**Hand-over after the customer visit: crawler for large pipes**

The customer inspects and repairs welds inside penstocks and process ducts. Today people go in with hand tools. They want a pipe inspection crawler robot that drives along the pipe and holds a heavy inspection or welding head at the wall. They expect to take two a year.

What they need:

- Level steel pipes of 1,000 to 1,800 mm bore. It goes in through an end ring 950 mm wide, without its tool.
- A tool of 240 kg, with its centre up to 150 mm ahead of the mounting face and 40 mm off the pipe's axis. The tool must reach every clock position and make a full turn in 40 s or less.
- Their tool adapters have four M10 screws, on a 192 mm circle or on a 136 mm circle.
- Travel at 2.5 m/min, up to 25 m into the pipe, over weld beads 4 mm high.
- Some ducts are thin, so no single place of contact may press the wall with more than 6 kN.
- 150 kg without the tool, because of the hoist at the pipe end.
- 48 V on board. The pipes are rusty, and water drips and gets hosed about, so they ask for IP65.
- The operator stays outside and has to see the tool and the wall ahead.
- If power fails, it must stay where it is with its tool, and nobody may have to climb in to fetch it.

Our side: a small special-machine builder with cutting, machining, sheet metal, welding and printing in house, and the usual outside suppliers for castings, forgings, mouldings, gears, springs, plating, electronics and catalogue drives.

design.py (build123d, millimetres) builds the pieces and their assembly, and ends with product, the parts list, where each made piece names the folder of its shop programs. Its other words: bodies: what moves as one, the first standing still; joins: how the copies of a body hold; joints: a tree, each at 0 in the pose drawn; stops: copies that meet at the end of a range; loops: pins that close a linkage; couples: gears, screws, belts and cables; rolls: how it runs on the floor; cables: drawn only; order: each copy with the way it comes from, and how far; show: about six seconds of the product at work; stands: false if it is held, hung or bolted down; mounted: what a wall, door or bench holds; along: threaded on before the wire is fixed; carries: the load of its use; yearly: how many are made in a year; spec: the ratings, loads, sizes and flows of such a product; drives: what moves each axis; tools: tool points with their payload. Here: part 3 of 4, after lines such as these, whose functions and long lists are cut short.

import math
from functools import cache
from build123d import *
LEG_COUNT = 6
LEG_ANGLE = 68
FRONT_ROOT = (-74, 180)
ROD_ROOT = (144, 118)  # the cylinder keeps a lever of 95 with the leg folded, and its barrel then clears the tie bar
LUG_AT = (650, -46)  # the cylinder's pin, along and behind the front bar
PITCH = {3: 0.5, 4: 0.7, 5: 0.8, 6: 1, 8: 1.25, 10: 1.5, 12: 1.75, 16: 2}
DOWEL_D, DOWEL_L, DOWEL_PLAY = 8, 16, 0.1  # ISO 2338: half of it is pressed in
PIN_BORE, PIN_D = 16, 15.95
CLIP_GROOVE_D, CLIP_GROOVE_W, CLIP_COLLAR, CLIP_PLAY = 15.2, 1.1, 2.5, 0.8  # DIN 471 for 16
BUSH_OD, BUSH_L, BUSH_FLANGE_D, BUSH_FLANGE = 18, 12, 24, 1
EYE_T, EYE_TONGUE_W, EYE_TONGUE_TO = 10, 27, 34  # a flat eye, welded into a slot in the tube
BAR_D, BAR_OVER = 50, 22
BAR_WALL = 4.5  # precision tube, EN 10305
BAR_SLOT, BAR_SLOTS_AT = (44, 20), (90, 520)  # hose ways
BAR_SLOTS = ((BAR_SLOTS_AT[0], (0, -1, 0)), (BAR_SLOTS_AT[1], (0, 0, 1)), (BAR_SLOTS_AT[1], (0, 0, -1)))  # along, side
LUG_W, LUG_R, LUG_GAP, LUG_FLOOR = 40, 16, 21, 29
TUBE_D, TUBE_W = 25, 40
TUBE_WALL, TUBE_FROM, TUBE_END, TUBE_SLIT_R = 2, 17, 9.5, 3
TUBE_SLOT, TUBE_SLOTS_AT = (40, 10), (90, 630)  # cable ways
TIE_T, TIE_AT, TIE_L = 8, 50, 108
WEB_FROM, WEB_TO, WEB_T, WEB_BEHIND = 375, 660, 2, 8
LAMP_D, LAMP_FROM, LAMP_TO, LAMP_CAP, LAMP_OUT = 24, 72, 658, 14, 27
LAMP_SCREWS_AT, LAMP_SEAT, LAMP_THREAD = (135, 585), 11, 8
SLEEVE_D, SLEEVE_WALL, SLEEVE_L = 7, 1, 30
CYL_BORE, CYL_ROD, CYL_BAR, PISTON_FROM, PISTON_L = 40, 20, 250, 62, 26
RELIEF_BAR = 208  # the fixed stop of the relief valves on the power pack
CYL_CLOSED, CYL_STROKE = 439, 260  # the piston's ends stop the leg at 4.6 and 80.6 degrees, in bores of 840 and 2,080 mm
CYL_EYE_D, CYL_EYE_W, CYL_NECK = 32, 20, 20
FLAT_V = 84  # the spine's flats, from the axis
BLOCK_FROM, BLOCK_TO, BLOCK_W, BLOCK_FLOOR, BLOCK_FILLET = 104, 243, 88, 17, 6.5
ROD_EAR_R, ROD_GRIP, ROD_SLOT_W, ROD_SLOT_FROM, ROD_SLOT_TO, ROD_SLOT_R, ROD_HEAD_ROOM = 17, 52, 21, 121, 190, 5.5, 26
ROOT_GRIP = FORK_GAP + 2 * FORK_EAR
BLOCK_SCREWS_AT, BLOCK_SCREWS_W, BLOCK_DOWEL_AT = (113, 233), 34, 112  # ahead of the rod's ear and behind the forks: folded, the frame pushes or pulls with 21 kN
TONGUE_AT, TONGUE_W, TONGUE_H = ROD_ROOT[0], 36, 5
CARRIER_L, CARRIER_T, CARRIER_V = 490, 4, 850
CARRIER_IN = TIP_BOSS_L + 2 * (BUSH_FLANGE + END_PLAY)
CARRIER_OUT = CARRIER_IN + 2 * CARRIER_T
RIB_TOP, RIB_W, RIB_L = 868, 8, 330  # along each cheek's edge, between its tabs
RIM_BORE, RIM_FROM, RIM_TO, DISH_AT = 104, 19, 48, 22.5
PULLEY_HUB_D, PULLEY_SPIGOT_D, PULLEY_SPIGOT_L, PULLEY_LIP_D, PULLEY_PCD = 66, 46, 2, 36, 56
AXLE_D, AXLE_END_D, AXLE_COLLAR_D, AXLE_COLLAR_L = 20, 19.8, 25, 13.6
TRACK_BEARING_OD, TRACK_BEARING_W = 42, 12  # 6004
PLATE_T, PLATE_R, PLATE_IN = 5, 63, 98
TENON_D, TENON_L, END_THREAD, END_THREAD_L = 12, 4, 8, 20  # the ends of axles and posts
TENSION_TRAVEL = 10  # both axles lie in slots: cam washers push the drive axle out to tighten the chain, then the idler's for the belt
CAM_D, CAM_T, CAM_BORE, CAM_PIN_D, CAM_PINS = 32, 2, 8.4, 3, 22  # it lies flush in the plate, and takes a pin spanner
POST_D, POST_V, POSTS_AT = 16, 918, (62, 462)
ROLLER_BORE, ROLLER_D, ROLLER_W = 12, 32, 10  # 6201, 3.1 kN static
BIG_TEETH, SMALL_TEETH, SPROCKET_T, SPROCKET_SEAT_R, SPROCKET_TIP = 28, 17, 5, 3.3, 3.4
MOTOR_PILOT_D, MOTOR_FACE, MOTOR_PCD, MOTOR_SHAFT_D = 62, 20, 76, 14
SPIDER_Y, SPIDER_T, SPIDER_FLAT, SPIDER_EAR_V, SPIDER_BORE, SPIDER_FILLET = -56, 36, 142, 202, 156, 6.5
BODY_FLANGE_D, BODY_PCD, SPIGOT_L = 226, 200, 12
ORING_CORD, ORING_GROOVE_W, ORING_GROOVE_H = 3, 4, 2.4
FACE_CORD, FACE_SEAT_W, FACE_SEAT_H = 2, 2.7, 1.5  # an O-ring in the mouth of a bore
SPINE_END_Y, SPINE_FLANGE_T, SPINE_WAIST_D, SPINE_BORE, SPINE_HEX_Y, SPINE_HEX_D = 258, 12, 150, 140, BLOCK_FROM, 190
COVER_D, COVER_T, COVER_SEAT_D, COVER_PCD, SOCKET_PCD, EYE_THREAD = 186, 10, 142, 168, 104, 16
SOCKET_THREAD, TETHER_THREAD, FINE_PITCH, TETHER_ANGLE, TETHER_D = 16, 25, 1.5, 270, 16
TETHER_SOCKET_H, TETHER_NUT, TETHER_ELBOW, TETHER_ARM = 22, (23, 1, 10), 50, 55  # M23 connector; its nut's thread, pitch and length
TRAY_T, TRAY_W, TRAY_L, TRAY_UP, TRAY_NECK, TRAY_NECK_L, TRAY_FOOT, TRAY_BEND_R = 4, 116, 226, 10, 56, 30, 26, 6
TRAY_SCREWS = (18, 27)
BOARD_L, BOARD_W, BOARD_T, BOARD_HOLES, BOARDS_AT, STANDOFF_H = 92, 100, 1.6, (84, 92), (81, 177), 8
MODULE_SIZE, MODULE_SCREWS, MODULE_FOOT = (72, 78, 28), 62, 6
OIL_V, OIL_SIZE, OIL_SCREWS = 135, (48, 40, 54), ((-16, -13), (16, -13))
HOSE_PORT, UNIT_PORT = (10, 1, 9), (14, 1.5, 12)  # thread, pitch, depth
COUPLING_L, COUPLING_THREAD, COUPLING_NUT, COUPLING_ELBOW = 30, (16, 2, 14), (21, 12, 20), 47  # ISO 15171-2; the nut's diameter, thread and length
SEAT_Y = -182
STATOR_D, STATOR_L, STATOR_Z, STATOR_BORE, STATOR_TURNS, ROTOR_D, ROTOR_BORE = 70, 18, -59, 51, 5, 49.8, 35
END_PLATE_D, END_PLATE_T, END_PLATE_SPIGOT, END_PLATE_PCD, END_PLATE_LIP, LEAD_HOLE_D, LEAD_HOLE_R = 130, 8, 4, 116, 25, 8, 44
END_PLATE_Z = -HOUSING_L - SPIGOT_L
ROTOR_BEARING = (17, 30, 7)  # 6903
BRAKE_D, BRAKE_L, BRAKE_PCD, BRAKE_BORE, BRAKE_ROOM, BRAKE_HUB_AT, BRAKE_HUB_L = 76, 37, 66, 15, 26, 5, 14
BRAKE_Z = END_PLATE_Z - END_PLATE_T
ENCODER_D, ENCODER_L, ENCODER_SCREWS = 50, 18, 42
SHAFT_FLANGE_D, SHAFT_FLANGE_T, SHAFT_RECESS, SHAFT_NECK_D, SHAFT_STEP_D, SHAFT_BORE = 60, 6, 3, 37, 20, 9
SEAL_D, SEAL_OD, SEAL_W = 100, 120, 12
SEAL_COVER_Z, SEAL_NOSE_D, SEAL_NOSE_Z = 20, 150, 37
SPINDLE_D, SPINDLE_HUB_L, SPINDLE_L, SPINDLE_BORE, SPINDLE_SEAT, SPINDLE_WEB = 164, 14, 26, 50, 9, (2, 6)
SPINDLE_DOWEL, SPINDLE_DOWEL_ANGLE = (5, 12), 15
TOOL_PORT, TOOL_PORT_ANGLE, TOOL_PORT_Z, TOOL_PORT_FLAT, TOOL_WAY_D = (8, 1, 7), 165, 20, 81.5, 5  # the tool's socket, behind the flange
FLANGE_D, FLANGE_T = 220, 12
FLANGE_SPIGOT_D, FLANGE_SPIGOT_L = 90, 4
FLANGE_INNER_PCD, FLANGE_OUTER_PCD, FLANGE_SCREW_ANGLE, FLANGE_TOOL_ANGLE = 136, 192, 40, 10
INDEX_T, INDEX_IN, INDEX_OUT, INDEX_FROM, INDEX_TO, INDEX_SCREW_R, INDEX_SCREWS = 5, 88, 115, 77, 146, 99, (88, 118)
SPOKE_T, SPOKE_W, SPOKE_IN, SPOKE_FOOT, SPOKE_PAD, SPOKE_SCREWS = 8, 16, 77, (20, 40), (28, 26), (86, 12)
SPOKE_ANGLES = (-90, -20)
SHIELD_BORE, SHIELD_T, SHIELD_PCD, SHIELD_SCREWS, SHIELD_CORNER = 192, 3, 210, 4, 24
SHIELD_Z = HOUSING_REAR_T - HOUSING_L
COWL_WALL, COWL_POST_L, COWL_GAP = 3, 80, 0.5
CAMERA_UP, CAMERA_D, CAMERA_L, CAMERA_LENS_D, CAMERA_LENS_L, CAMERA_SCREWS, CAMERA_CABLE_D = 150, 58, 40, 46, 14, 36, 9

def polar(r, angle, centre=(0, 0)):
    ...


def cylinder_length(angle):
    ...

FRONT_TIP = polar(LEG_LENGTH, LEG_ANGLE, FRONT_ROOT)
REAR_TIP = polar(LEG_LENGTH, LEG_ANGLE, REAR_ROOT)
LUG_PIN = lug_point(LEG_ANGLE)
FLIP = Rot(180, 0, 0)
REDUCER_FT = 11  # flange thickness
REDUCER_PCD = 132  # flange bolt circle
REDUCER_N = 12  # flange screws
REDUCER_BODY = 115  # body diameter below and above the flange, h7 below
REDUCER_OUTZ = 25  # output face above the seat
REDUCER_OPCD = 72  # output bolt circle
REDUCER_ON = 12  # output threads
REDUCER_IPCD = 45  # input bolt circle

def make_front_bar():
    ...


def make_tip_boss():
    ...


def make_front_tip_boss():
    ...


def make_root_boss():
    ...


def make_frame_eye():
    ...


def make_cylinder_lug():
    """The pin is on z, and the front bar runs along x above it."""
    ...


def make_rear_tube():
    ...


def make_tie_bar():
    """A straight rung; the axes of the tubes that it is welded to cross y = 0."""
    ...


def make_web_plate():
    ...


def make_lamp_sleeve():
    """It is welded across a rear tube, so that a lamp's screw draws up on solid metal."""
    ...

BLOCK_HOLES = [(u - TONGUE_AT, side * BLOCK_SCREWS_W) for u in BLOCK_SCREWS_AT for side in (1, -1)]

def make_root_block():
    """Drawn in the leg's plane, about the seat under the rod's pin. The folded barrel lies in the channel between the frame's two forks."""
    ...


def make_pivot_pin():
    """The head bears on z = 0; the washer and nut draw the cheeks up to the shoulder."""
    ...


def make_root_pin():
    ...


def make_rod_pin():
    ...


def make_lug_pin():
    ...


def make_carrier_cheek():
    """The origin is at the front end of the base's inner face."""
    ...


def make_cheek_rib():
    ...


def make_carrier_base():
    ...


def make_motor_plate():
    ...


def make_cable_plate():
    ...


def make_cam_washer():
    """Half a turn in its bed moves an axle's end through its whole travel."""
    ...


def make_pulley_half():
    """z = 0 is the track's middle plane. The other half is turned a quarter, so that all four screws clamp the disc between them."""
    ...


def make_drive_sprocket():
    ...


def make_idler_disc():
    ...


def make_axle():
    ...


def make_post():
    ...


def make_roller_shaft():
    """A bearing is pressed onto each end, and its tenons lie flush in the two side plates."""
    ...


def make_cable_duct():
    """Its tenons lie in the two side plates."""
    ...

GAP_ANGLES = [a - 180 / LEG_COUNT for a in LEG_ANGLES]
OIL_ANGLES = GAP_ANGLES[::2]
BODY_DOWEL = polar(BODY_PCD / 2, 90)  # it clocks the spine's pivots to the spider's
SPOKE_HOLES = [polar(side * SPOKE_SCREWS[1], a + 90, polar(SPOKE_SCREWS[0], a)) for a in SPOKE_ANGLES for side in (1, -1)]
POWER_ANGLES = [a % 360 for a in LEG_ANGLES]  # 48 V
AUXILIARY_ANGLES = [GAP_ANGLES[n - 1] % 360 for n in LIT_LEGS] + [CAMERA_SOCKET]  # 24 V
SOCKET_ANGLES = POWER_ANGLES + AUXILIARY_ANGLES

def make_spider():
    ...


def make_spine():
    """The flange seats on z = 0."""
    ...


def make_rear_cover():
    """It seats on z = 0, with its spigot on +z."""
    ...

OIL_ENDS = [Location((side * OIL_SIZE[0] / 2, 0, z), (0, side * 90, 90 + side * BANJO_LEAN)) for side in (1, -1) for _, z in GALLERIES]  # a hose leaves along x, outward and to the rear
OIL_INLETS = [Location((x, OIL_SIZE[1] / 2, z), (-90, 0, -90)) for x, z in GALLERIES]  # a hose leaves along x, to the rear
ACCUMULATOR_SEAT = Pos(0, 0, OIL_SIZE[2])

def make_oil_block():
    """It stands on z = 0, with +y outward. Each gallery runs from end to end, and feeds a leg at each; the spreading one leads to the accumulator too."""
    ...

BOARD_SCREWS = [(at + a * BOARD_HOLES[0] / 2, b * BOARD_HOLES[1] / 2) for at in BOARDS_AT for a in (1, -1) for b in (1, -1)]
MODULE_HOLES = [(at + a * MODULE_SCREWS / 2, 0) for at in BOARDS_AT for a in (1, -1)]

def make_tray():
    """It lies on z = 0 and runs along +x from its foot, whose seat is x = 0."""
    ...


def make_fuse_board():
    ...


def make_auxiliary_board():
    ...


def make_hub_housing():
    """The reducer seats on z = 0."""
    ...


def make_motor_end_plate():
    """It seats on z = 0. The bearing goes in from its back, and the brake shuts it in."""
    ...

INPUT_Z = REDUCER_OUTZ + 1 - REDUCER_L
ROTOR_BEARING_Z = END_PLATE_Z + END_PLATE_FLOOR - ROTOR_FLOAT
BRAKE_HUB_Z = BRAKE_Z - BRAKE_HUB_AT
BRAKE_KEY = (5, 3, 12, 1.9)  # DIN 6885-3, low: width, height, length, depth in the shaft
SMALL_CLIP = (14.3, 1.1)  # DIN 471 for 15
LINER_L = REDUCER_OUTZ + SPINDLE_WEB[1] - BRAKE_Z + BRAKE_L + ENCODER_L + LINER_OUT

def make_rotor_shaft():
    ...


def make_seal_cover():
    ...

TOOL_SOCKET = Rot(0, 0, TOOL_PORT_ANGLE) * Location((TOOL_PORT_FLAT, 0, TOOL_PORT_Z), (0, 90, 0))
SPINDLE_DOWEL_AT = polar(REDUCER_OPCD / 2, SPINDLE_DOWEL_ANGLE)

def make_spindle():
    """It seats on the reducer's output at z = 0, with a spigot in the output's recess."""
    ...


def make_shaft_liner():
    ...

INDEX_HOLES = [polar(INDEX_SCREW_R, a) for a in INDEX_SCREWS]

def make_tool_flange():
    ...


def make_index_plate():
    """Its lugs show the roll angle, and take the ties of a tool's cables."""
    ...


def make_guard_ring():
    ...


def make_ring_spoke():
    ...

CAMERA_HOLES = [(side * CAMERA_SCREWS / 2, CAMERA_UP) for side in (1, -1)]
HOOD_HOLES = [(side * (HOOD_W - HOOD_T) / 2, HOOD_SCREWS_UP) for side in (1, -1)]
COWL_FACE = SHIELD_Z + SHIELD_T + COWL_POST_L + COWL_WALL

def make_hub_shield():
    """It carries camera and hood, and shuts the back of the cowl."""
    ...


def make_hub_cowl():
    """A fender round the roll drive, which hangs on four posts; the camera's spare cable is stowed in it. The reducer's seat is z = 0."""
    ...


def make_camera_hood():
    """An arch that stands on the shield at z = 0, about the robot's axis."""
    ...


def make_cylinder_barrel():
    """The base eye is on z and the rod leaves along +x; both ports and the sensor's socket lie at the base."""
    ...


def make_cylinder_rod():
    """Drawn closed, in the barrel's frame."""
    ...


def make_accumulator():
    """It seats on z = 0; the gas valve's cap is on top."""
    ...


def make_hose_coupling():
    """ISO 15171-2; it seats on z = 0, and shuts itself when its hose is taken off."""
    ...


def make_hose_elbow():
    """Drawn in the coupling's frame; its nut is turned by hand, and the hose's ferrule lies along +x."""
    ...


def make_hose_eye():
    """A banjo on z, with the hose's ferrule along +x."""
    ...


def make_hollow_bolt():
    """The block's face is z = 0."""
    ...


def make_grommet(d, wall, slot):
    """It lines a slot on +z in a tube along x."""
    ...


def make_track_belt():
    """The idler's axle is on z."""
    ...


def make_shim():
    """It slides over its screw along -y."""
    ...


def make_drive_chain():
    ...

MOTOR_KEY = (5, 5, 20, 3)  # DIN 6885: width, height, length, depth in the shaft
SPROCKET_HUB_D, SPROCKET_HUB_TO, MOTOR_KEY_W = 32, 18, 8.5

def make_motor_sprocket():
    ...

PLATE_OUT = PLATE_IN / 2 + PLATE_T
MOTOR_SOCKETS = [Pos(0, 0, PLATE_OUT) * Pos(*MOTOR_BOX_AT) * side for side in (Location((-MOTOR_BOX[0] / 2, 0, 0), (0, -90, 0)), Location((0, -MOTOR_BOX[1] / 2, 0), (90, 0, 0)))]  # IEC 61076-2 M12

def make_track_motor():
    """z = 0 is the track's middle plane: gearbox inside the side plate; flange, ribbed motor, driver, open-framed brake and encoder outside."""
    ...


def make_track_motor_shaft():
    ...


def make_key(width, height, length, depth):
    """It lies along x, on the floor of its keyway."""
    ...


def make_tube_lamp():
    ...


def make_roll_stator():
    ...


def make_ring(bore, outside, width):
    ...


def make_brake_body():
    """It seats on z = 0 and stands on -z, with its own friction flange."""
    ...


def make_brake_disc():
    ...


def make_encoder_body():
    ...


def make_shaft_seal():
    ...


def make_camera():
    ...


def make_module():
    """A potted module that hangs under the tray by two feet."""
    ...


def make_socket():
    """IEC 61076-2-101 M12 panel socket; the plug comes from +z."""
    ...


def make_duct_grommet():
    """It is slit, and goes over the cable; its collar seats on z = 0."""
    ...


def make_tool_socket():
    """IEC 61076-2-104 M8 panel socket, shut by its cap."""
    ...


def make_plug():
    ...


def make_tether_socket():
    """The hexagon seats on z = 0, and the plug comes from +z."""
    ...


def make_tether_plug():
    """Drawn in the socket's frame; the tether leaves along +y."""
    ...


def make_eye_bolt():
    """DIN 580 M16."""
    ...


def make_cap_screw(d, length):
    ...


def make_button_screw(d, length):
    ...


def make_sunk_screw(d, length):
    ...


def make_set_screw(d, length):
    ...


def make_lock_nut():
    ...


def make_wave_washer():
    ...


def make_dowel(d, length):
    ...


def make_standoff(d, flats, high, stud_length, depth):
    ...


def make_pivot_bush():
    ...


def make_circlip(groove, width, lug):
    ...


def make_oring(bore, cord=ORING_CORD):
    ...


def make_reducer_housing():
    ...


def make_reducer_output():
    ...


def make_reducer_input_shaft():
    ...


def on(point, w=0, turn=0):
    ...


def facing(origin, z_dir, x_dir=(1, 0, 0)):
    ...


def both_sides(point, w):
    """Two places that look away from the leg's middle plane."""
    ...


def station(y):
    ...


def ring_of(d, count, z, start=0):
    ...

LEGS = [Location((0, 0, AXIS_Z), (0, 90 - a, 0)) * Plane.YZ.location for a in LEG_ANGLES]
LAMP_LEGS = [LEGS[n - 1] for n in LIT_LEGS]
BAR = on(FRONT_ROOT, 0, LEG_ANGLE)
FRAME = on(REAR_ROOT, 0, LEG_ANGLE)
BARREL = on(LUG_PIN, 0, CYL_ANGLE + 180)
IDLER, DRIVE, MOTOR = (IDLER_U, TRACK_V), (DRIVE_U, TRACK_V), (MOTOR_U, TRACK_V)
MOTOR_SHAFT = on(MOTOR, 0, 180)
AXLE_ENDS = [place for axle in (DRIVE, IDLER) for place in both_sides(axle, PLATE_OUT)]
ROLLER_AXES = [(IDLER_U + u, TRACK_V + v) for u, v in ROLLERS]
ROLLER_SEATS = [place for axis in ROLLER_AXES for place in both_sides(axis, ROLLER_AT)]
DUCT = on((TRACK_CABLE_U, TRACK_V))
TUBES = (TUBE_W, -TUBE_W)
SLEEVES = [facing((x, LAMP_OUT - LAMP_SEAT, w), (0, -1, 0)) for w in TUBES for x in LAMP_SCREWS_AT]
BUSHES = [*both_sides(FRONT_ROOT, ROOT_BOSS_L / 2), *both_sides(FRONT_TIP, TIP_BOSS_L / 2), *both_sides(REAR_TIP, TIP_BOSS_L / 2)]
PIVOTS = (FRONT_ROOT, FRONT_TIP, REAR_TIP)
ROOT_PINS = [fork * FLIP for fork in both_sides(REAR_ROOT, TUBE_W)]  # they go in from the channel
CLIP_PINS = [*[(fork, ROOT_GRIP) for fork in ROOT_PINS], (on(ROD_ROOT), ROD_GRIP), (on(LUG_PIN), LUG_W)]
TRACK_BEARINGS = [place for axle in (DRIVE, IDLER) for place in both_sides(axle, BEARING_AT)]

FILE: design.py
PULLEY_SCREWS = [on(polar(PULLEY_PCD / 2, a, axle)) * side * Pos(0, 0, DISH_AT) for axle in (DRIVE, IDLER) for side, angles in ((Pos(), (0, 180)), (FLIP, (90, 270))) for a in angles]
HEAD, SPIDER, REAR = station(SEAT_Y), station(SPIDER_Y), station(SPINE_END_Y)
SPINDLE = HEAD * Pos(0, 0, REDUCER_OUTZ)
FLANGE = SPINDLE * Pos(0, 0, SPINDLE_L)
SHIELD = HEAD * Pos(0, 0, SHIELD_Z)
CAMERA = SHIELD * Pos(0, CAMERA_UP, SHIELD_T)
TRAY = REAR * facing((0, TRAY_UP, SPIGOT_L), (0, 1, 0), (0, 0, 1))
OIL_BLOCKS = [SPIDER * facing((*polar(OIL_V, a), 0), (0, 0, -1), (*polar(1, a + 90), 0)) for a in OIL_ANGLES]
SOCKETS = {a: REAR * Pos(*polar(SOCKET_PCD / 2, a), -COVER_T) * FLIP for a in SOCKET_ANGLES}
TETHER = REAR * Pos(*polar(SOCKET_PCD / 2, TETHER_ANGLE), -COVER_T) * FLIP
TRACK_PLUG, SENSOR_PLUG = (on(MOTOR) * socket * Pos(0, 0, -4) for socket in MOTOR_SOCKETS)
BAR_GROMMETS = [BAR * facing((x, 0, 0), side) for x, side in BAR_SLOTS]
TUBE_GROMMETS = [FRAME * facing((x, 0, -TUBE_W), (0, -1, 0)) for x in TUBE_SLOTS_AT]
BRAKE = HEAD * Pos(0, 0, BRAKE_Z)
ENCODER = BRAKE * Pos(0, 0, -BRAKE_L)

if __name__ == "__main__":
    front_bar, front_tip_boss, tip_boss, root_boss, frame_eye, cylinder_lug = make_front_bar(), make_front_tip_boss(), make_tip_boss(), make_root_boss(), make_frame_eye(), make_cylinder_lug()
    rear_tube, tie_bar, web_plate, root_block, pivot_bush = make_rear_tube(), make_tie_bar(), make_web_plate(), make_root_block(), make_pivot_bush()
    pivot_pin, root_pin, rod_pin, lug_pin = make_pivot_pin(), make_root_pin(), make_rod_pin(), make_lug_pin()
    pin_washer, lock_nut, pin_clip = make_ring(13, 24, 2.5), make_lock_nut(), make_circlip(CLIP_GROOVE_D, 2.2, 3.7)
    barrel, rod, tube_lamp, lamp_sleeve = make_cylinder_barrel(), make_cylinder_rod(), make_tube_lamp(), make_lamp_sleeve()
    oil_block, accumulator, hollow_bolt, hose_eye = make_oil_block(), make_accumulator(), make_hollow_bolt(), make_hose_eye()
    hose_coupling, hose_elbow, dowel = make_hose_coupling(), make_hose_elbow(), make_dowel(DOWEL_D, DOWEL_L)
    cheek, cheek_rib, carrier_base, motor_plate, cable_plate, shim = make_carrier_cheek(), make_cheek_rib(), make_carrier_base(), make_motor_plate(), make_cable_plate(), make_shim()
    pulley_half, drive_sprocket, idler_disc, axle, post = make_pulley_half(), make_drive_sprocket(), make_idler_disc(), make_axle(), make_post()
    inner_ring, outer_ring = make_ring(AXLE_D, 27, TRACK_BEARING_W), make_ring(27.1, TRACK_BEARING_OD, TRACK_BEARING_W)
    belt, chain, motor_sprocket, track_motor, motor_shaft = make_track_belt(), make_drive_chain(), make_motor_sprocket(), make_track_motor(), make_track_motor_shaft()
    motor_key, set_screw, cable_duct, duct_grommet = make_key(*MOTOR_KEY), make_set_screw(5, 6), make_cable_duct(), make_duct_grommet()
    cam_washer, roller_shaft = make_cam_washer(), make_roller_shaft()
    roller_inner_ring, road_roller = make_ring(ROLLER_BORE, 18.4, ROLLER_W), make_ring(18.5, ROLLER_D, ROLLER_W)
    bar_grommet, tube_grommet = make_grommet(BAR_D, BAR_WALL, BAR_SLOT), make_grommet(TUBE_D, TUBE_WALL, TUBE_SLOT)
    frame_bush, reducer_oring = make_ring(PIN_BORE, BUSH_OD, EYE_T), make_oring(REDUCER_BODY, FACE_CORD)
    ring_spoke, standoff, module, socket, plug = make_ring_spoke(), make_standoff(3, 5.5, STANDOFF_H, 6, 6), make_module(), make_socket(), make_plug()
    cowl_post = make_standoff(5, 8, COWL_POST_L, 12, 12)
    sunk_screw, body_oring, eye_bush = make_sunk_screw(8, 20), make_oring(SPIDER_BORE - 2 * ORING_CORD), make_ring(PIN_BORE, BUSH_OD, CYL_EYE_W)

    assembly = Compound(children=[
        SPIDER * make_spine(),  # Spine-1
        SPIDER * make_spider(),  # Spider-1
        HEAD * make_hub_housing(),  # Hub housing-1
        *[place * Pos(0, 0, -DOWEL_L / 2) * dowel for place in (SPIDER * Pos(*BODY_DOWEL), *[leg * facing((BLOCK_DOWEL_AT, FLAT_V, 0), (0, 1, 0)) for leg in LEGS])],  # Dowel
        *[SPIDER * Pos(0, 0, z) * body_oring for z in (SPIGOT_L / 2, SPIDER_T - SPIGOT_L / 2)],  # Body O-ring
        *[SPIDER * place * FLIP * make_cap_screw(10, 65) for place in ring_of(BODY_PCD, LEG_COUNT, -SPINE_FLANGE_T)],  # Body screw
        HEAD * Pos(0, 0, STATOR_Z) * make_roll_stator(),  # Roll motor stator-1
        HEAD * Pos(0, 0, STATOR_Z - STATOR_L) * make_ring(ROTOR_BORE, ROTOR_D, STATOR_L),  # Roll motor rotor-1
        HEAD * make_rotor_shaft(),  # Rotor shaft-1
        *[HEAD * place * FLIP * make_cap_screw(4, 10) for place in ring_of(REDUCER_IPCD, 6, INPUT_Z - SHAFT_FLANGE_T)],  # Rotor shaft screw, thread lock
        HEAD * make_reducer_housing(),  # Reducer housing-1
        HEAD * make_reducer_output(),  # Reducer output-1
        HEAD * make_reducer_input_shaft(),  # Reducer input shaft-1
        *[HEAD * Pos(0, 0, z) * reducer_oring for z in (-FACE_SEAT_H / 2, REDUCER_FT + FACE_SEAT_H / 2)],  # Reducer O-ring
        HEAD * Pos(0, 0, END_PLATE_Z) * make_motor_end_plate(),  # Motor end plate-1
        *[HEAD * place * FLIP * make_cap_screw(5, 16) for place in ring_of(END_PLATE_PCD, 4, BRAKE_Z, 45)],  # End plate screw
        HEAD * Pos(0, 0, ROTOR_BEARING_Z - ROTOR_BEARING[2]) * make_ring(ROTOR_BEARING[0], 21.2, ROTOR_BEARING[2]),  # Rotor bearing inner ring-1
        HEAD * Pos(0, 0, ROTOR_BEARING_Z - ROTOR_BEARING[2]) * make_ring(21.3, *ROTOR_BEARING[1:]),  # Rotor bearing outer ring-1
        BRAKE * make_wave_washer(),  # Wave washer-1
        BRAKE * make_brake_body(),  # Brake body-1
        HEAD * Pos(0, 0, BRAKE_HUB_Z) * make_brake_disc(),  # Brake disc-1
        HEAD * facing((0, BRAKE_BORE / 2 - BRAKE_KEY[3], BRAKE_HUB_Z - BRAKE_HUB_L / 2), (0, 1, 0), (0, 0, 1)) * make_key(*BRAKE_KEY),  # Brake key-1
        HEAD * Pos(0, 0, BRAKE_HUB_Z - BRAKE_HUB_L - 1.05) * make_circlip(SMALL_CLIP[0], 2.2, 3.6),  # Brake circlip-1
        *[BRAKE * place * FLIP * make_cap_screw(4, 45) for place in ring_of(BRAKE_PCD, 3, -BRAKE_L)],  # Brake screw
        ENCODER * make_encoder_body(),  # Roll encoder-1
        ENCODER * Pos(0, 0, -12) * make_ring(BRAKE_BORE + 0.02, 24, 10),  # Roll encoder ring-1
        *[ENCODER * place * FLIP * make_cap_screw(3, 25) for place in ring_of(ENCODER_SCREWS, 2, -ENCODER_L, 90)],  # Encoder screw
        HEAD * make_seal_cover(),  # Seal cover-1
        HEAD * Pos(0, 0, SEAL_NOSE_Z - SEAL_W - 0.5) * make_shaft_seal(),  # Spindle seal-1
        *[HEAD * place * make_cap_screw(5, 30) for place in ring_of(REDUCER_PCD, REDUCER_N, SEAL_COVER_Z)],  # Reducer screw
        SPINDLE * make_spindle(),  # Spindle-1
        SPINDLE * Pos(*SPINDLE_DOWEL_AT, -SPINDLE_DOWEL[1] / 2) * make_dowel(*SPINDLE_DOWEL),  # Spindle dowel-1
        SPINDLE * Pos(0, 0, SPINDLE_WEB[1] - LINER_L) * make_shaft_liner(),  # Shaft liner-1
        SPINDLE * TOOL_SOCKET * make_tool_socket(),  # Tool socket-1
        *[SPINDLE * place * make_cap_screw(5, 16) for place in ring_of(REDUCER_OPCD, REDUCER_ON, SPINDLE_SEAT)],  # Spindle screw
        FLANGE * make_tool_flange(),  # Tool flange-1
        FLANGE * Pos(0, 0, -FACE_SEAT_H / 2) * make_oring(FLANGE_SPIGOT_D, FACE_CORD),  # Flange O-ring-1
        *[FLANGE * place * sunk_screw for place in ring_of(FLANGE_INNER_PCD, 4, FLANGE_T, FLANGE_SCREW_ANGLE)],  # Flange screw
        FLANGE * Pos(0, 0, -INDEX_T) * make_index_plate(),  # Index plate-1
        *[FLANGE * Pos(x, y, -INDEX_T) * FLIP * make_cap_screw(4, 12) for x, y in INDEX_HOLES],  # Index plate screw
        HEAD * Pos(0, 0, SEAL_COVER_Z + SPOKE_T / 2) * make_guard_ring(),  # Guard ring-1
        *[HEAD * on((0, 0), SEAL_COVER_Z, a) * ring_spoke for a in SPOKE_ANGLES],  # Ring spoke
        *[HEAD * Pos(x, y, SEAL_COVER_Z + SPOKE_T) * make_cap_screw(5, 16) for x, y in SPOKE_HOLES],  # Spoke screw
        SHIELD * make_hub_shield(),  # Hub shield-1
        *[SHIELD * place * cowl_post for place in ring_of(SHIELD_PCD, SHIELD_SCREWS, SHIELD_T, 45)],  # Cowl post
        HEAD * make_hub_cowl(),  # Hub cowl-1
        *[HEAD * place * make_button_screw(5, 12) for place in ring_of(SHIELD_PCD, SHIELD_SCREWS, COWL_FACE, 45)],  # Cowl screw, thread lock
        CAMERA * make_camera(),  # Camera-1
        SHIELD * Pos(0, 0, SHIELD_T) * make_camera_hood(),  # Camera hood-1
        *[SHIELD * Pos(x, y) * FLIP * make_button_screw(5, 12) for x, y in CAMERA_HOLES + HOOD_HOLES],  # Camera screw, thread lock
        *[block * oil_block for block in OIL_BLOCKS],  # Oil block
        *[block * Pos(x, y, OIL_SIZE[2]) * make_cap_screw(5, 65) for block in OIL_BLOCKS for x, y in OIL_SCREWS],  # Oil block screw
        *[block * ACCUMULATOR_SEAT * accumulator for block in OIL_BLOCKS],  # Accumulator
        *[block * end * hose_eye for block in OIL_BLOCKS for end in OIL_ENDS],  # Hose eye
        *[block * inlet * hose_coupling for block in OIL_BLOCKS for inlet in OIL_INLETS],  # Hose coupling
        *[block * inlet * hose_elbow for block in OIL_BLOCKS for inlet in OIL_INLETS],  # Hose elbow
        *[block * end * hollow_bolt for block in OIL_BLOCKS for end in OIL_ENDS],  # Hollow bolt
        REAR * make_rear_cover(),  # Rear cover-1
        REAR * Pos(0, 0, SPIGOT_L / 2) * make_oring(COVER_SEAT_D - 2 * ORING_CORD),  # Cover O-ring-1
        *[REAR * Pos(*polar(COVER_PCD / 2, a), -COVER_T) * FLIP * make_cap_screw(6, 20) for a in GAP_ANGLES],  # Cover screw
        REAR * Pos(0, 0, -COVER_T) * FLIP * make_eye_bolt(),  # Recovery eye-1
        REAR * Pos(0, 0, FACE_SEAT_H / 2 - COVER_T) * make_oring(EYE_THREAD, FACE_CORD),  # Eye O-ring-1
        TETHER * make_tether_socket(),  # Tether socket-1
        TETHER * make_tether_plug(),  # Tether plug-1
        *[SOCKETS[a] * socket for a in POWER_ANGLES],  # Cable socket
        *[SOCKETS[a] * socket for a in AUXILIARY_ANGLES],  # Auxiliary socket
        *[SOCKETS[a] * plug for a in AUXILIARY_ANGLES],  # Auxiliary plug
        *[place * plug for place in (*[SOCKETS[a] for a in POWER_ANGLES], *[leg * TRACK_PLUG for leg in LEGS])],  # Cable plug
        *[leg * SENSOR_PLUG * plug for leg in LEGS],  # Sensor plug
        TRAY * make_tray(),  # Electronics tray-1
        *[REAR * Pos(side * TRAY_SCREWS[0], TRAY_SCREWS[1], SPIGOT_L + TRAY_T) * make_cap_screw(5, 12) for side in (1, -1)],  # Tray screw, thread lock
        *[TRAY * Pos(x, y, TRAY_T) * standoff for x, y in BOARD_SCREWS],  # Board standoff
        TRAY * Pos(BOARDS_AT[0], 0, TRAY_T + STANDOFF_H) * make_fuse_board(),  # Fuse board-1
        TRAY * Pos(BOARDS_AT[1], 0, TRAY_T + STANDOFF_H) * make_auxiliary_board(),  # Auxiliary board-1
        *[TRAY * Pos(x, y, TRAY_T + STANDOFF_H + BOARD_T) * make_cap_screw(3, 6) for x, y in BOARD_SCREWS],  # Board screw, thread lock
        TRAY * Pos(BOARDS_AT[0], 0) * module,  # Bus module-1
        TRAY * Pos(BOARDS_AT[1], 0) * module,  # Roll servo drive-1
        *[TRAY * Pos(x, y, -MODULE_FOOT) * FLIP * make_cap_screw(4, 10) for x, y in MODULE_HOLES],  # Module screw
        *[leg * on((TONGUE_AT, FLAT_V)) * root_block for leg in LEGS],  # Root block
        *[leg * facing((TONGUE_AT + u, FLAT_V + BLOCK_FLOOR, w), (0, 1, 0)) * make_cap_screw(8, 30) for leg in LEGS for u, w in BLOCK_HOLES],  # Root block screw
        *[leg * BAR * front_bar for leg in LEGS],  # Front bar
        *[leg * place * bar_grommet for leg in LEGS for place in BAR_GROMMETS],  # Hose grommet
        *[leg * on(FRONT_ROOT) * root_boss for leg in LEGS],  # Root boss
        *[leg * on(FRONT_TIP) * front_tip_boss for leg in LEGS],  # Front tip boss
        *[leg * on(REAR_TIP) * tip_boss for leg in LEGS],  # Tip boss
        *[leg * BAR * on(LUG_AT) * cylinder_lug for leg in LEGS],  # Cylinder lug
        *[leg * FRAME * Pos(0, 0, w) * rear_tube for leg in LEGS for w in TUBES],  # Rear tube
        *[leg * place * tube_grommet for leg in LEGS for place in TUBE_GROMMETS],  # Cable grommet
        *[leg * FRAME * Pos(0, 0, w - EYE_T / 2) * frame_eye for leg in LEGS for w in TUBES],  # Frame eye
        *[leg * FRAME * Pos(0, 0, w - EYE_T / 2) * frame_bush for leg in LEGS for w in TUBES],  # Frame bush
        *[leg * FRAME * Location((TIE_AT - TIE_T / 2, 0, 0), (0, 90, 0)) * tie_bar for leg in LEGS],  # Tie bar
        *[leg * FRAME * facing((WEB_FROM, -WEB_BEHIND, 0), (0, -1, 0)) * web_plate for leg in LEGS],  # Web plate
        *[leg * place * pivot_bush for leg in LEGS for place in BUSHES],  # Pivot bush
        *[leg * on(pivot, CARRIER_OUT / 2) * pivot_pin for leg in LEGS for pivot in PIVOTS],  # Pivot pin
        *[leg * on(pivot, -CARRIER_OUT / 2) * FLIP * pin_washer for leg in LEGS for pivot in PIVOTS],  # Pivot washer
        *[leg * on(pivot, -CARRIER_OUT / 2 - 2.5) * FLIP * lock_nut for leg in LEGS for pivot in PIVOTS],  # Pivot lock nut
        *[leg * fork * Pos(0, 0, ROOT_GRIP / 2 + 0.1) * root_pin for leg in LEGS for fork in ROOT_PINS],  # Root pin
        *[leg * on(ROD_ROOT, ROD_GRIP / 2 + 0.1) * rod_pin for leg in LEGS],  # Rod pin
        *[leg * on(LUG_PIN, LUG_W / 2 + 0.1) * lug_pin for leg in LEGS],  # Lug pin
        *[leg * pin * on((0, 0), -grip / 2 - CLIP_PLAY + 0.05, 90) * FLIP * pin_clip for leg in LEGS for pin, grip in CLIP_PINS],  # Pin circlip
        *[leg * BARREL * barrel for leg in LEGS],  # Cylinder barrel
        *[leg * BARREL * Pos(cylinder_length(LEG_ANGLE) - CYL_CLOSED, 0) * rod for leg in LEGS],  # Cylinder rod
        *[leg * on(pivot, -CYL_EYE_W / 2) * eye_bush for leg in LEGS for pivot in (LUG_PIN, ROD_ROOT)],  # Cylinder bush
        *[leg * FRAME * Pos(0, LAMP_OUT, w) * tube_lamp for leg in LAMP_LEGS for w in TUBES],  # Tube lamp
        *[leg * FRAME * place * lamp_sleeve for leg in LEGS for place in SLEEVES],  # Lamp sleeve
        *[leg * FRAME * place * Pos(0, 0, SLEEVE_L) * make_cap_screw(4, 35) for leg in LAMP_LEGS for place in SLEEVES],  # Lamp screw
        *[leg * facing((0, CARRIER_V, 0), (0, 1, 0)) * carrier_base for leg in LEGS],  # Carrier base
        *[leg * on((0, CARRIER_V), w) * cheek for leg in LEGS for w in (CARRIER_IN / 2, -CARRIER_OUT / 2)],  # Carrier cheek
        *[leg * facing((sum(POSTS_AT) / 2, RIB_TOP, side * CARRIER_OUT / 2), (0, -1, 0), (side, 0, 0)) * cheek_rib for leg in LEGS for side in (1, -1)],  # Cheek rib
        *[leg * place * make_button_screw(END_THREAD, 20) for leg in LEGS for u in POSTS_AT for place in both_sides((u, POST_V), CARRIER_OUT / 2)],  # Tab screw, thread lock
        *[leg * on((u, POST_V), w) * shim for leg in LEGS for u in POSTS_AT for w in (PLATE_OUT, -CARRIER_IN / 2)],  # Tab shim
        *[leg * on(IDLER, PLATE_IN / 2) * motor_plate for leg in LEGS],  # Motor plate
        *[leg * on(IDLER, -PLATE_OUT) * cable_plate for leg in LEGS],  # Cable plate
        *[leg * on((u, POST_V)) * post for leg in LEGS for u in POSTS_AT],  # Post
        *[leg * on(axis) * roller_shaft for leg in LEGS for axis in ROLLER_AXES],  # Roller shaft
        *[leg * seat * roller_inner_ring for leg in LEGS for seat in ROLLER_SEATS],  # Road roller inner ring
        *[leg * seat * road_roller for leg in LEGS for seat in ROLLER_SEATS],  # Road roller
        *[leg * DUCT * cable_duct for leg in LEGS],  # Cable duct
        *[leg * DUCT * Pos(0, 0, -PLATE_OUT) * FLIP * duct_grommet for leg in LEGS],  # Duct grommet
        *[leg * on(centre) * axle for leg in LEGS for centre in (DRIVE, IDLER)],  # Axle
        *[leg * end * make_button_screw(END_THREAD, 20) for leg in LEGS for end in AXLE_ENDS],  # Axle screw, thread lock

        *[leg * on((u, v + TENSION_TRAVEL / 2), w) * cam_washer for leg in LEGS for u, v in (DRIVE, IDLER) for w in (PLATE_OUT - CAM_T, -PLATE_OUT)],  # Cam washer
        *[leg * place * inner_ring for leg in LEGS for place in TRACK_BEARINGS],  # Pulley bearing inner ring
        *[leg * place * outer_ring for leg in LEGS for place in TRACK_BEARINGS],  # Pulley bearing outer ring
        *[leg * place * pulley_half for leg in LEGS for centre in (DRIVE, IDLER) for place in (on(centre), on(centre, 0, 90) * FLIP)],  # Pulley half
        *[leg * on(DRIVE, -SPROCKET_T / 2) * drive_sprocket for leg in LEGS],  # Drive sprocket
        *[leg * on(IDLER, -SPROCKET_T / 2) * idler_disc for leg in LEGS],  # Idler disc
        *[leg * place * make_cap_screw(5, 35) for leg in LEGS for place in PULLEY_SCREWS],  # Pulley screw, thread lock
        *[leg * on(IDLER) * belt for leg in LEGS],  # Track belt
        *[leg * on(MOTOR) * chain for leg in LEGS],  # Drive chain
        *[leg * on(MOTOR) * track_motor for leg in LEGS],  # Track motor
        *[leg * MOTOR_SHAFT * motor_shaft for leg in LEGS],  # Track motor shaft
        *[leg * MOTOR_SHAFT * motor_sprocket for leg in LEGS],  # Motor sprocket
        *[leg * MOTOR_SHAFT * facing((0, MOTOR_SHAFT_D / 2 - MOTOR_KEY[3], MOTOR_KEY_W), (0, 1, 0), (0, 0, 1)) * motor_key for leg in LEGS],  # Motor key
        *[leg * MOTOR_SHAFT * facing((0, MOTOR_SHAFT_D / 2 + MOTOR_KEY[1] - MOTOR_KEY[3] + 6, 11), (0, 1, 0)) * set_screw for leg in LEGS],  # Sprocket set screw, thread lock
        *[leg * on(MOTOR) * place * FLIP * make_cap_screw(5, 12) for leg in LEGS for place in ring_of(MOTOR_PCD, 4, PLATE_IN / 2)],  # Track motor screw, thread lock
    ])


# ---------------------------------------------------------------- Product
def made(name, material, finish):
    return {name: {"folder": name.lower().replace(" ", "_"), "material": material, "finish": finish}}


def bought(name, material, finish, grams, *threads):
    return {"bought": name, "material": material, "finish": finish, "grams": grams, **({"threads": list(threads)} if threads else {})}


def thread(d, start, way, length, male=False, pitch=None):
    return {"male": male, "d": d, "pitch": pitch or PITCH[d], "from": list(start), "to": [a + b * length for a, b in zip(start, way)]}


def stud(d, pitch, depth):
    """The thread of a fitting, which ends 2 short of its port's."""
    return thread(d, (0, 0, 0), (0, 0, -1), depth - 2, True, pitch)


def spot(place, *point):
    return [round(c, 3) for c in (place * Pos(*point)).position]


def way(place, *direction):
    return [round(c, 6) for c in ((place * Pos(*direction)).position - place.position).normalized()]


def of(name, n, each=1, *which):
    """The copies of a piece in leg n, which has so many of them."""
    return [f"{name}-{(n - 1) * each + k}" for k in which or range(1, each + 1)]


def put(copies, direction=None, travel=0):
    return {"put": copies, "from": direction, "travel": travel} if direction else {"put": copies}


ALUMINIUM, SHEET, STAINLESS, FREE_STAINLESS = "aluminium 6061-T6", "aluminium 5052-H32", "stainless steel 304", "stainless steel 303"
STRONG_ALUMINIUM = "aluminium 7075-T6"  # axles and roller shafts, and the spider and spine, which take the pull of all six front bars
BAR_STEEL = "structural steel S355"  # the front bar with its bosses and lug; it is hot-dip galvanised after welding, inside and out, with the bores masked
PIN_STEEL = "stainless steel 420"  # bar as sold, quenched and tempered to a yield of 600 MPa
PIVOT_STEEL = "stainless steel 17-4PH"  # bar as sold, aged to a yield of 1,000 MPa: the front bars' roots reach 692 if only a track's rear pulley bears
BRIGHT, STEEL, ZINC = "aluminium", "stainless steel", "zinc steel"
GREY, DARK, BLACK = "#85878c anodised aluminium", "#303036 anodised aluminium", "#17171a anodised aluminium"
CYLINDER = f"hydraulic cylinder {CYL_BORE}/{CYL_ROD} x {CYL_STROKE}, {CYL_BAR} bar, eye ends bored 18, with transfer pipe, 4-20 mA stroke sensor, and a hose-burst valve with bleed in the base port"
GEAR_MOTOR = "brushless planetary gear motor 48 V 100 W, 230 to 1, 25 N m, 13 rpm, with encoder, driver with a 4-20 mA input, two M12 sockets, and 0.4 N m 24 V brake with release pin and hand lever, IP65"
REDUCER = "strain wave reducer, hollow unit 32, 160 to 1, 137 N m, bore 36"
ROLL_MOTOR = "frameless torque motor 70 x 18, bore 35, 48 V, 1.25 N m, Hall sensors"
ROLL_BRAKE = "holding brake with encoder face, spring-applied, 2 N m, 24 V 15 W, bore 15, 76 x 37"
ROLL_ENCODER = "absolute multiturn kit encoder 50 mm, through bore 15, 17 bit, 5 V"
SCREWS = {"Rotor shaft screw, thread lock": "ISO4762 M4x10", "End plate screw": "ISO4762 M5x16", "Brake screw": "ISO4762 M4x45", "Encoder screw": "ISO4762 M3x25",
          "Reducer screw": "ISO4762 M5x30", "Flange screw": "ISO10642 M8x20", "Index plate screw": "ISO4762 M4x12", "Spoke screw": "ISO4762 M5x16",
          "Camera screw, thread lock": "ISO7380 M5x12", "Oil block screw": "ISO4762 M5x65", "Cover screw": "ISO4762 M6x20", "Tray screw, thread lock": "ISO4762 M5x12",
          "Board screw, thread lock": "ISO4762 M3x6", "Module screw": "ISO4762 M4x10", "Root block screw": "ISO4762 M8x30", "Lamp screw": "ISO4762 M4x35", "Tab screw, thread lock": "ISO7380 M8x20",
          "Pulley screw, thread lock": "ISO4762 M5x35", "Sprocket set screw, thread lock": "ISO4026 M5x6", "Track motor screw, thread lock": "ISO4762 M5x12",
          "Pivot washer": "ISO7089 M12", "Pivot lock nut": "ISO7040 M12", "Dowel": "ISO2338 8x16", "Spindle dowel": "ISO2338 5x12"}
SOCKET_THREADS = thread(SOCKET_THREAD, (0, 0, 0), (0, 0, -1), 15, True, FINE_PITCH), thread(12, (0, 0, 4), (0, 0, -1), 9, False, 1)
PLUG_THREAD = thread(12, (0, 0, 4), (0, 0, -1), 8, True, 1)

pieces = {
    **made("Spine", STRONG_ALUMINIUM, DARK), **made("Spider", STRONG_ALUMINIUM, DARK), **made("Hub housing", ALUMINIUM, DARK), **made("Seal cover", ALUMINIUM, DARK), **made("Rear cover", ALUMINIUM, DARK),
    **made("Hub shield", SHEET, DARK), **made("Hub cowl", "PA12", "#2a2a30 plastic"), **made("Camera hood", ALUMINIUM, GREY), **made("Motor end plate", ALUMINIUM, BRIGHT), **made("Rotor shaft", FREE_STAINLESS, STEEL),
    **made("Spindle", ALUMINIUM, GREY), **made("Tool flange", ALUMINIUM, BRIGHT), **made("Index plate", SHEET, BRIGHT), **made("Guard ring", STAINLESS, STEEL), **made("Ring spoke", STAINLESS, STEEL),
    **made("Electronics tray", SHEET, BRIGHT), **made("Fuse board", "FR4", "green"), **made("Auxiliary board", "FR4", "green"), **made("Root block", ALUMINIUM, DARK),
    **made("Oil block", ALUMINIUM, DARK), **made("Shaft liner", STAINLESS, STEEL), **made("Cable duct", "acetal (POM)", "black plastic"),
    **made("Front bar", BAR_STEEL, ZINC), **made("Root boss", BAR_STEEL, ZINC), **made("Front tip boss", BAR_STEEL, ZINC), **made("Cylinder lug", BAR_STEEL, ZINC),
    **made("Tip boss", STAINLESS, STEEL), **made("Rear tube", STAINLESS, STEEL),
    **made("Frame eye", STAINLESS, STEEL), **made("Tie bar", STAINLESS, STEEL), **made("Web plate", STAINLESS, STEEL), **made("Lamp sleeve", STAINLESS, STEEL),
    **made("Pivot pin", PIVOT_STEEL, STEEL), **made("Root pin", PIN_STEEL, STEEL), **made("Rod pin", PIN_STEEL, STEEL), **made("Lug pin", PIN_STEEL, STEEL),
    **made("Carrier base", SHEET, BRIGHT), **made("Carrier cheek", SHEET, BRIGHT), **made("Cheek rib", SHEET, BRIGHT), **made("Motor plate", ALUMINIUM, BLACK), **made("Cable plate", ALUMINIUM, BLACK), **made("Post", ALUMINIUM, BRIGHT),
    **made("Cam washer", ALUMINIUM, BLACK), **made("Roller shaft", STRONG_ALUMINIUM, BLACK), **made("Axle", STRONG_ALUMINIUM, BLACK), **made("Pulley half", ALUMINIUM, BLACK), **made("Drive sprocket", STAINLESS, STEEL), **made("Idler disc", ALUMINIUM, BRIGHT),
    **{name: {"bought": size, "finish": STEEL} for name, size in SCREWS.items()},
    "Body screw": {"bought": "ISO4762 M10x65", "finish": STEEL},  # class A4-80, greased and tightened to 30 N m
    "Spindle screw": {"bought": "ISO4762 M5x16", "finish": "blackened steel"},  # class 12.9, dry behind the flange's O-ring
    **{name: {"bought": size, "finish": "black stainless steel"} for name, size in (("Axle screw, thread lock", "ISO7380 M8x20"), ("Cowl screw, thread lock", "ISO7380 M5x12"))},
    "Reducer O-ring": {"bought": "ORING 115x2"},
    "Flange O-ring": {"bought": "ORING 90x2"},
    "Eye O-ring": {"bought": "ORING 16x2"},
    "Body O-ring": {"bought": "ORING 150x3"},
    "Cover O-ring": {"bought": "ORING 136x3"},
    "Pulley bearing inner ring": {"bought": "BEARING 6004"},
    "Pulley bearing outer ring": {"bought": "BEARING 6004"},
    "Road roller inner ring": {"bought": "BEARING 6201"},
    "Road roller": {"bought": "BEARING 6201"},
    "Rotor bearing inner ring": {"bought": "BEARING 6903"},
    "Rotor bearing outer ring": {"bought": "BEARING 6903"},
    "Wave washer": {**bought("wave spring washer for bearing 6200, 29.6 x 24.7 x 0.4, 45 N", "spring steel", "bright steel", 0.7), "flexible": True},
    "Roll motor stator": bought(ROLL_MOTOR, "laminated silicon steel and copper", "copper", 273),
    "Roll motor rotor": bought(ROLL_MOTOR, "steel ring with neodymium magnets", "nickel", 135),
    "Reducer housing": bought(REDUCER, "alloy steel", "grey steel", 3060),
    "Reducer output": bought(REDUCER, "bearing steel", "bright steel", 900, *[thread(5, p.position, (0, 0, -1), 7.5) for p in ring_of(REDUCER_OPCD, REDUCER_ON, REDUCER_OUTZ)]),
    "Reducer input shaft": bought(REDUCER, "alloy steel", "bright steel", 400, *[thread(4, p.position, (0, 0, 1), 4.5) for p in ring_of(REDUCER_IPCD, 6, INPUT_Z)]),
    "Brake body": bought(ROLL_BRAKE, "steel", "zinc steel", 780, *[thread(3, p.position, (0, 0, 1), 9) for p in ring_of(ENCODER_SCREWS, 2, -BRAKE_L, 90)]),
    "Brake disc": bought(ROLL_BRAKE, "steel", "dark grey steel", 60),
    "Brake key": bought("parallel key DIN6885-3 A 5 x 3 x 12, low, steel C45", "steel C45", "steel", 1.3),
    "Brake circlip": {**bought("shaft circlip DIN 471 15 x 1, groove 14.3 x 1.1", "spring steel", "blackened steel", 0.7), "flexible": True},
    "Roll encoder": bought(ROLL_ENCODER, "aluminium", "black plastic", 50),
    "Roll encoder ring": bought(ROLL_ENCODER, "steel", "steel", 25),
    "Spindle seal": bought("rotary shaft seal 100 x 120 x 12, type A, nbr", "rubber", "black rubber", 65),
    "Camera": bought("inspection camera, Ethernet, 24 V 4 W, IP67", "aluminium", "black paint", 240, *[thread(5, (x, 0, 0), (0, 0, 1), 10) for x, _ in CAMERA_HOLES]),
    "Accumulator": bought("diaphragm accumulator 0.075 L, 250 bar, charged to 16 bar, M14 x 1.5", "steel", "black paint", 700, stud(*UNIT_PORT)),
    "Sensor plug": bought("field-wireable cable plug M12, B-coded, 4 pins, 30 V, 2 A, IP67", "PA6", "black plastic", 18, PLUG_THREAD),
    "Hose coupling": bought("self-sealing screw coupling ISO 15171-2, M16 x 2, stud M10 x 1 with captive seal, 400 bar, black zinc-nickel", "steel", "blackened steel", 45, stud(*HOSE_PORT),
                            thread(COUPLING_THREAD[0], (0, 0, COUPLING_L), (0, 0, -1), COUPLING_THREAD[2], True, COUPLING_THREAD[1])),
    "Hose elbow": bought("90 degree hose end with hand nut M16 x 2 and captive seal, crimped on DN 4 hose, 300 bar, black zinc-nickel", "steel", "blackened steel", 60,
                         thread(COUPLING_THREAD[0], (0, 0, COUPLING_L), (0, 0, -1), COUPLING_NUT[1], False, COUPLING_THREAD[1])),
    "Hollow bolt": bought("banjo bolt M10 x 1 with captive seal, 315 bar, stainless", "stainless steel 316", STEEL, 17, stud(*HOSE_PORT)),
    "Hose eye": bought("banjo eye 10 with captive seal, crimped on DN 2 hose, 400 bar, stainless", "stainless steel 316", STEEL, 16),
    "Cowl post": bought("hexagon standoff M5 x 80, male 12 and female, 8 across flats, stainless", FREE_STAINLESS, STEEL, 35, thread(5, (0, 0, 0), (0, 0, -1), 12, True), thread(5, (0, 0, COWL_POST_L), (0, 0, -1), 12)),
    "Tab shim": bought("slotted shim 30 x 30 x 0.5 for M8, stainless", STAINLESS, STEEL, 3),
    "Hose grommet": bought(f"oval grommet for a 44 x 20 slot, {BAR_WALL} mm wall, EPDM", "rubber EPDM", "black rubber", 1.4),
    "Cable grommet": bought("oval grommet for a 40 x 10 slot, 2 mm wall, EPDM", "rubber EPDM", "black rubber", 0.8),
    "Recovery eye": bought("eye bolt DIN580 M16, 700 kg, stainless A2", "stainless steel 304", STEEL, 280, thread(EYE_THREAD, (0, 0, 0), (0, 0, -1), 27, True)),
    "Tether socket": bought("panel socket M23 hybrid, keyed, 4 power pins 30 A, 6 signal and 4 Ethernet pins, 60 V, thread M25 x 1.5 with captive seal, IP67", "brass", "nickel-plated", 65,
                            thread(TETHER_THREAD, (0, 0, 0), (0, 0, -1), 8, True, FINE_PITCH), thread(TETHER_NUT[0], (0, 0, TETHER_SOCKET_H), (0, 0, -1), TETHER_NUT[2] + 2, True, TETHER_NUT[1])),
    "Tether plug": bought("angled cable plug M23 hybrid, keyed, 60 V, 30 A, with clamp for 14 to 18 mm, IP67", "zinc", "nickel-plated", 150, thread(TETHER_NUT[0], (0, 0, TETHER_SOCKET_H), (0, 0, -1), TETHER_NUT[2], False, TETHER_NUT[1])),
    # 48 V leaves by Y-coded connectors and 24 V by A-coded ones: no plug of one rail enters a socket of the other
    "Cable socket": bought("panel socket M12 hybrid, Y-coded, 2 power and 6 signal pins, 60 V, 6 A, IP67", "brass", "nickel-plated", 20, *SOCKET_THREADS),
    "Auxiliary socket": bought("panel socket M12, A-coded, 8 pins, 30 V, 2 A, IP67", "brass", "nickel-plated", 20, *SOCKET_THREADS),
    "Auxiliary plug": bought("field-wireable cable plug M12, A-coded, 8 pins, 30 V, 2 A, IP67", "PA6", "grey plastic", 18, PLUG_THREAD),
    "Duct grommet": bought("slit cable grommet for a 17 mm bore and a 6 mm cable, EPDM", "rubber EPDM", "black rubber", 2.5),
    "Tool socket": bought("panel socket M8, 4 pins, 60 V, 4 A, IP67, with cap and 1 m of loose cores", "brass", "nickel-plated", 8, stud(*TOOL_PORT)),
    "Cable plug": bought("field-wireable cable plug M12 hybrid, Y-coded, 60 V, 6 A, IP67", "PA6", "black plastic", 18, PLUG_THREAD),
    "Board standoff": bought("hexagon standoff M3 x 8, male and female, brass", "brass", "nickel-plated", 1.6, thread(3, (0, 0, 0), (0, 0, -1), 6, True), thread(3, (0, 0, STANDOFF_H), (0, 0, -1), 6)),
    "Bus module": bought("remote I/O module, Ethernet to CANopen, two-axis inclinometer, 24 V 3 W", "aluminium", "grey paint", 180),
    "Roll servo drive": bought("servo drive 48 V 15 A, with safe torque off and brake output", "aluminium", "blue paint", 210),
    "Pivot bush": bought("flanged composite bush 16 x 18 x 12, flange 24", "mild steel strip with sintered bronze and PTFE lining", "tin-plated steel", 6.3),
    "Cylinder bush": bought("plain composite bush 16 x 18 x 20", "mild steel strip with sintered bronze and PTFE lining", "tin-plated steel", 7.8),
    "Frame bush": bought("plain composite bush 16 x 18 x 10", "mild steel strip with sintered bronze and PTFE lining", "tin-plated steel", 3.9),
    "Pin circlip": {**bought("shaft circlip DIN 471 16 x 1, groove 15.2 x 1.1", "stainless spring steel 301", STEEL, 0.8), "flexible": True},
    "Cylinder barrel": bought(CYLINDER, "steel E355, nickel-plated", STEEL, 2010),
    "Cylinder rod": bought(CYLINDER, "steel, hard chromed", "chrome", 980),
    "Tube lamp": bought("LED tube lamp 24 V 9 W, 24 x 586, IP67", "PC", "white plastic", 230, *[thread(4, (x, -LAMP_SEAT, 0), (0, 1, 0), LAMP_THREAD) for x in LAMP_SCREWS_AT]),
    "Track belt": bought("timing belt HTD 14M, 96 wide, endless, 1568 long, 112 teeth 74 wide, with 5 mm polyurethane backing", "rubber", "#6e5634 rubber", 2100),
    "Drive chain": bought("roller chain 06B-1, simplex, 86 pitches, with connecting link, nickel-plated", "steel", "nickel-plated", 335),
    "Track motor": bought(GEAR_MOTOR, "aluminium and steel", BRIGHT, 2220, *[thread(5, p.position, (0, 0, 1), 9) for p in ring_of(MOTOR_PCD, 4, PLATE_OUT)],
                          *[thread(12, spot(socket, 0, 0, 0), way(socket, 0, 0, -1), 9, False, 1) for socket in MOTOR_SOCKETS]),
    "Track motor shaft": bought(GEAR_MOTOR, "steel C45", "steel", 55),
    "Motor sprocket": bought("sprocket 06B-1, 17 teeth, bore 14, keyway 5, C45, teeth hardened, nickel-plated", "steel C45", "nickel-plated", 150, thread(5, (0, SPROCKET_HUB_D / 2, 11), (0, -1, 0), 6.7)),
    "Motor key": bought("parallel key DIN6885 A 5 x 5 x 20, steel C45", "steel C45", "steel", 3.7),
}

FORWARD, BACK, ABOVE, BELOW = [0, -1, 0], [0, 1, 0], [0, 0, 1], [0, 0, -1]
ON_AXIS = spot(HEAD, 0, 0, 0)
ROLL_RANGE, ROLL_RATIO = 185, 160
STROKE_IN, STROKE_OUT = (round(length - cylinder_length(LEG_ANGLE), 2) for length in (CYL_CLOSED, CYL_CLOSED + CYL_STROKE))
BLOCK_DOWELS = [f"Dowel-{n + 2}" for n in range(LEG_COUNT)]
CYL_FORCE = round(RELIEF_BAR / 10 * math.pi * CYL_BORE**2 / 4, -2)

bodies = {
    "body": [],
    "tool": ["Reducer output-1", "Spindle-1", "Spindle dowel-1", "Shaft liner-1", "Tool socket-1", *of("Spindle screw", 1, REDUCER_ON), "Flange O-ring-1", "Tool flange-1", *of("Flange screw", 1, 4), "Index plate-1", *of("Index plate screw", 1, 2)],
    "roll rotor": ["Reducer input shaft-1", "Rotor shaft-1", *of("Rotor shaft screw, thread lock", 1, 6), "Roll motor rotor-1", "Rotor bearing inner ring-1", "Brake disc-1", "Brake key-1", "Brake circlip-1", "Roll encoder ring-1"],
}
joints = [
    {"name": "tool roll", "type": "hinge", "on": "body", "moves": "tool", "at": ON_AXIS, "axis": FORWARD, "range": [-ROLL_RANGE, ROLL_RANGE]},
    {"name": "roll rotor", "type": "hinge", "on": "body", "moves": "roll rotor", "at": ON_AXIS, "axis": FORWARD},
]
couples = [{"follows": "roll rotor", "drive": "tool roll", "ratio": -ROLL_RATIO, "between": ["Reducer input shaft-1", "Reducer output-1"], "unit": True}]
drives = [{"joint": "tool roll", "by": ["Roll motor stator-1", "Roll motor rotor-1"], "rated": 120, "peak": 335, "speed": 12, "brake": True}]
joins = [
    ["Roll motor stator-1", "Hub housing-1", "glue"], ["Roll motor rotor-1", "Rotor shaft-1", "glue"], ["Roll encoder ring-1", "Rotor shaft-1", "glue"],
    ["Rotor bearing inner ring-1", "Rotor shaft-1", "press"], ["Spindle seal-1", "Seal cover-1", "press"],
    ["Shaft liner-1", "Spindle-1", "glue"], ["Spindle dowel-1", "Reducer output-1", "press"], ["Dowel-1", "Spider-1", "press"], *[[dowel, "Spine-1", "press"] for dowel in BLOCK_DOWELS],  # the dowels are m6
    ["Body O-ring-1", "Spine-1", "press"], ["Body O-ring-2", "Hub housing-1", "press"], ["Cover O-ring-1", "Rear cover-1", "press"],
    *[[spoke, "Guard ring-1", "weld"] for spoke in of("Ring spoke", 1, len(SPOKE_ANGLES))],  # all welds but the front bars' are TIG
]
loops, stops = [], []
order = [
    put(["Hub housing-1"]),
    put(["Roll motor stator-1"], BACK, 60),
    {"group": "reducer", "steps": [
        put(["Reducer housing-1", "Reducer output-1", "Reducer input shaft-1"]), put(["Rotor shaft-1"], BACK, 20), put(of("Rotor shaft screw, thread lock", 1, 6), BACK, 130),
        put(["Roll motor rotor-1"], BACK, 110)]},
    put(["Reducer O-ring-1"], FORWARD, 10),
    put(["@reducer"], FORWARD, 170),
    put(["Reducer O-ring-2"], FORWARD, 20),
    {"group": "seal cover", "steps": [put(["Seal cover-1"]), put(["Spindle seal-1"], FORWARD, 20)]},
    put(["@seal cover"], FORWARD, 40),
    put(of("Reducer screw", 1, REDUCER_N), FORWARD, 50),
    put(["Motor end plate-1"], BACK, 70),
    put(of("End plate screw", 1, 4), BACK, 70),
    put(["Rotor bearing inner ring-1", "Rotor bearing outer ring-1"], BACK, 70),
    put(["Wave washer-1"], BACK, 70),
    put(["Brake key-1"], ABOVE, 70),
    put(["Brake body-1", "Brake disc-1"], BACK, 55),
    put(of("Brake screw", 1, 3), BACK, 60),
    put(["Brake circlip-1"], BACK, 40),
    put(["Roll encoder-1", "Roll encoder ring-1"], BACK, 20),
    put(of("Encoder screw", 1, 2), BACK, 30),
    put(["Body O-ring-2"], BACK, 90),
    put(["Spider-1"], BACK, 90),
    put(["Dowel-1"], BACK, 15),
    {"group": "spine", "steps": [put(["Spine-1"]), put(["Body O-ring-1"], FORWARD, 15), *[put([dowel], way(leg, 0, 1, 0), 15) for dowel, leg in zip(BLOCK_DOWELS, LEGS)]]},
    put(["@spine"], BACK, 70),
    put(of("Body screw", 1, LEG_COUNT), BACK, 70),
]
for n, block in enumerate(OIL_BLOCKS, 1):
    order += [
        {"group": f"oil block {n}", "steps": [
            put([f"Oil block-{n}"]), put(of("Hose coupling", n, len(OIL_INLETS)), way(block, 0, 1, 0), 10),
            *[step for bolt, eye, end in zip(of("Hollow bolt", n, len(OIL_ENDS)), of("Hose eye", n, len(OIL_ENDS)), OIL_ENDS) for step in (
                put([eye], way(block * end, 0, 0, 1), 10), put([bolt], way(block * end, 0, 0, 1), 25))]]},
        put([f"@oil block {n}"], way(block, 0, 1, 0), 100), put(of("Oil block screw", n, 2), BACK, 70), put([f"Accumulator-{n}"], BACK, 20)]
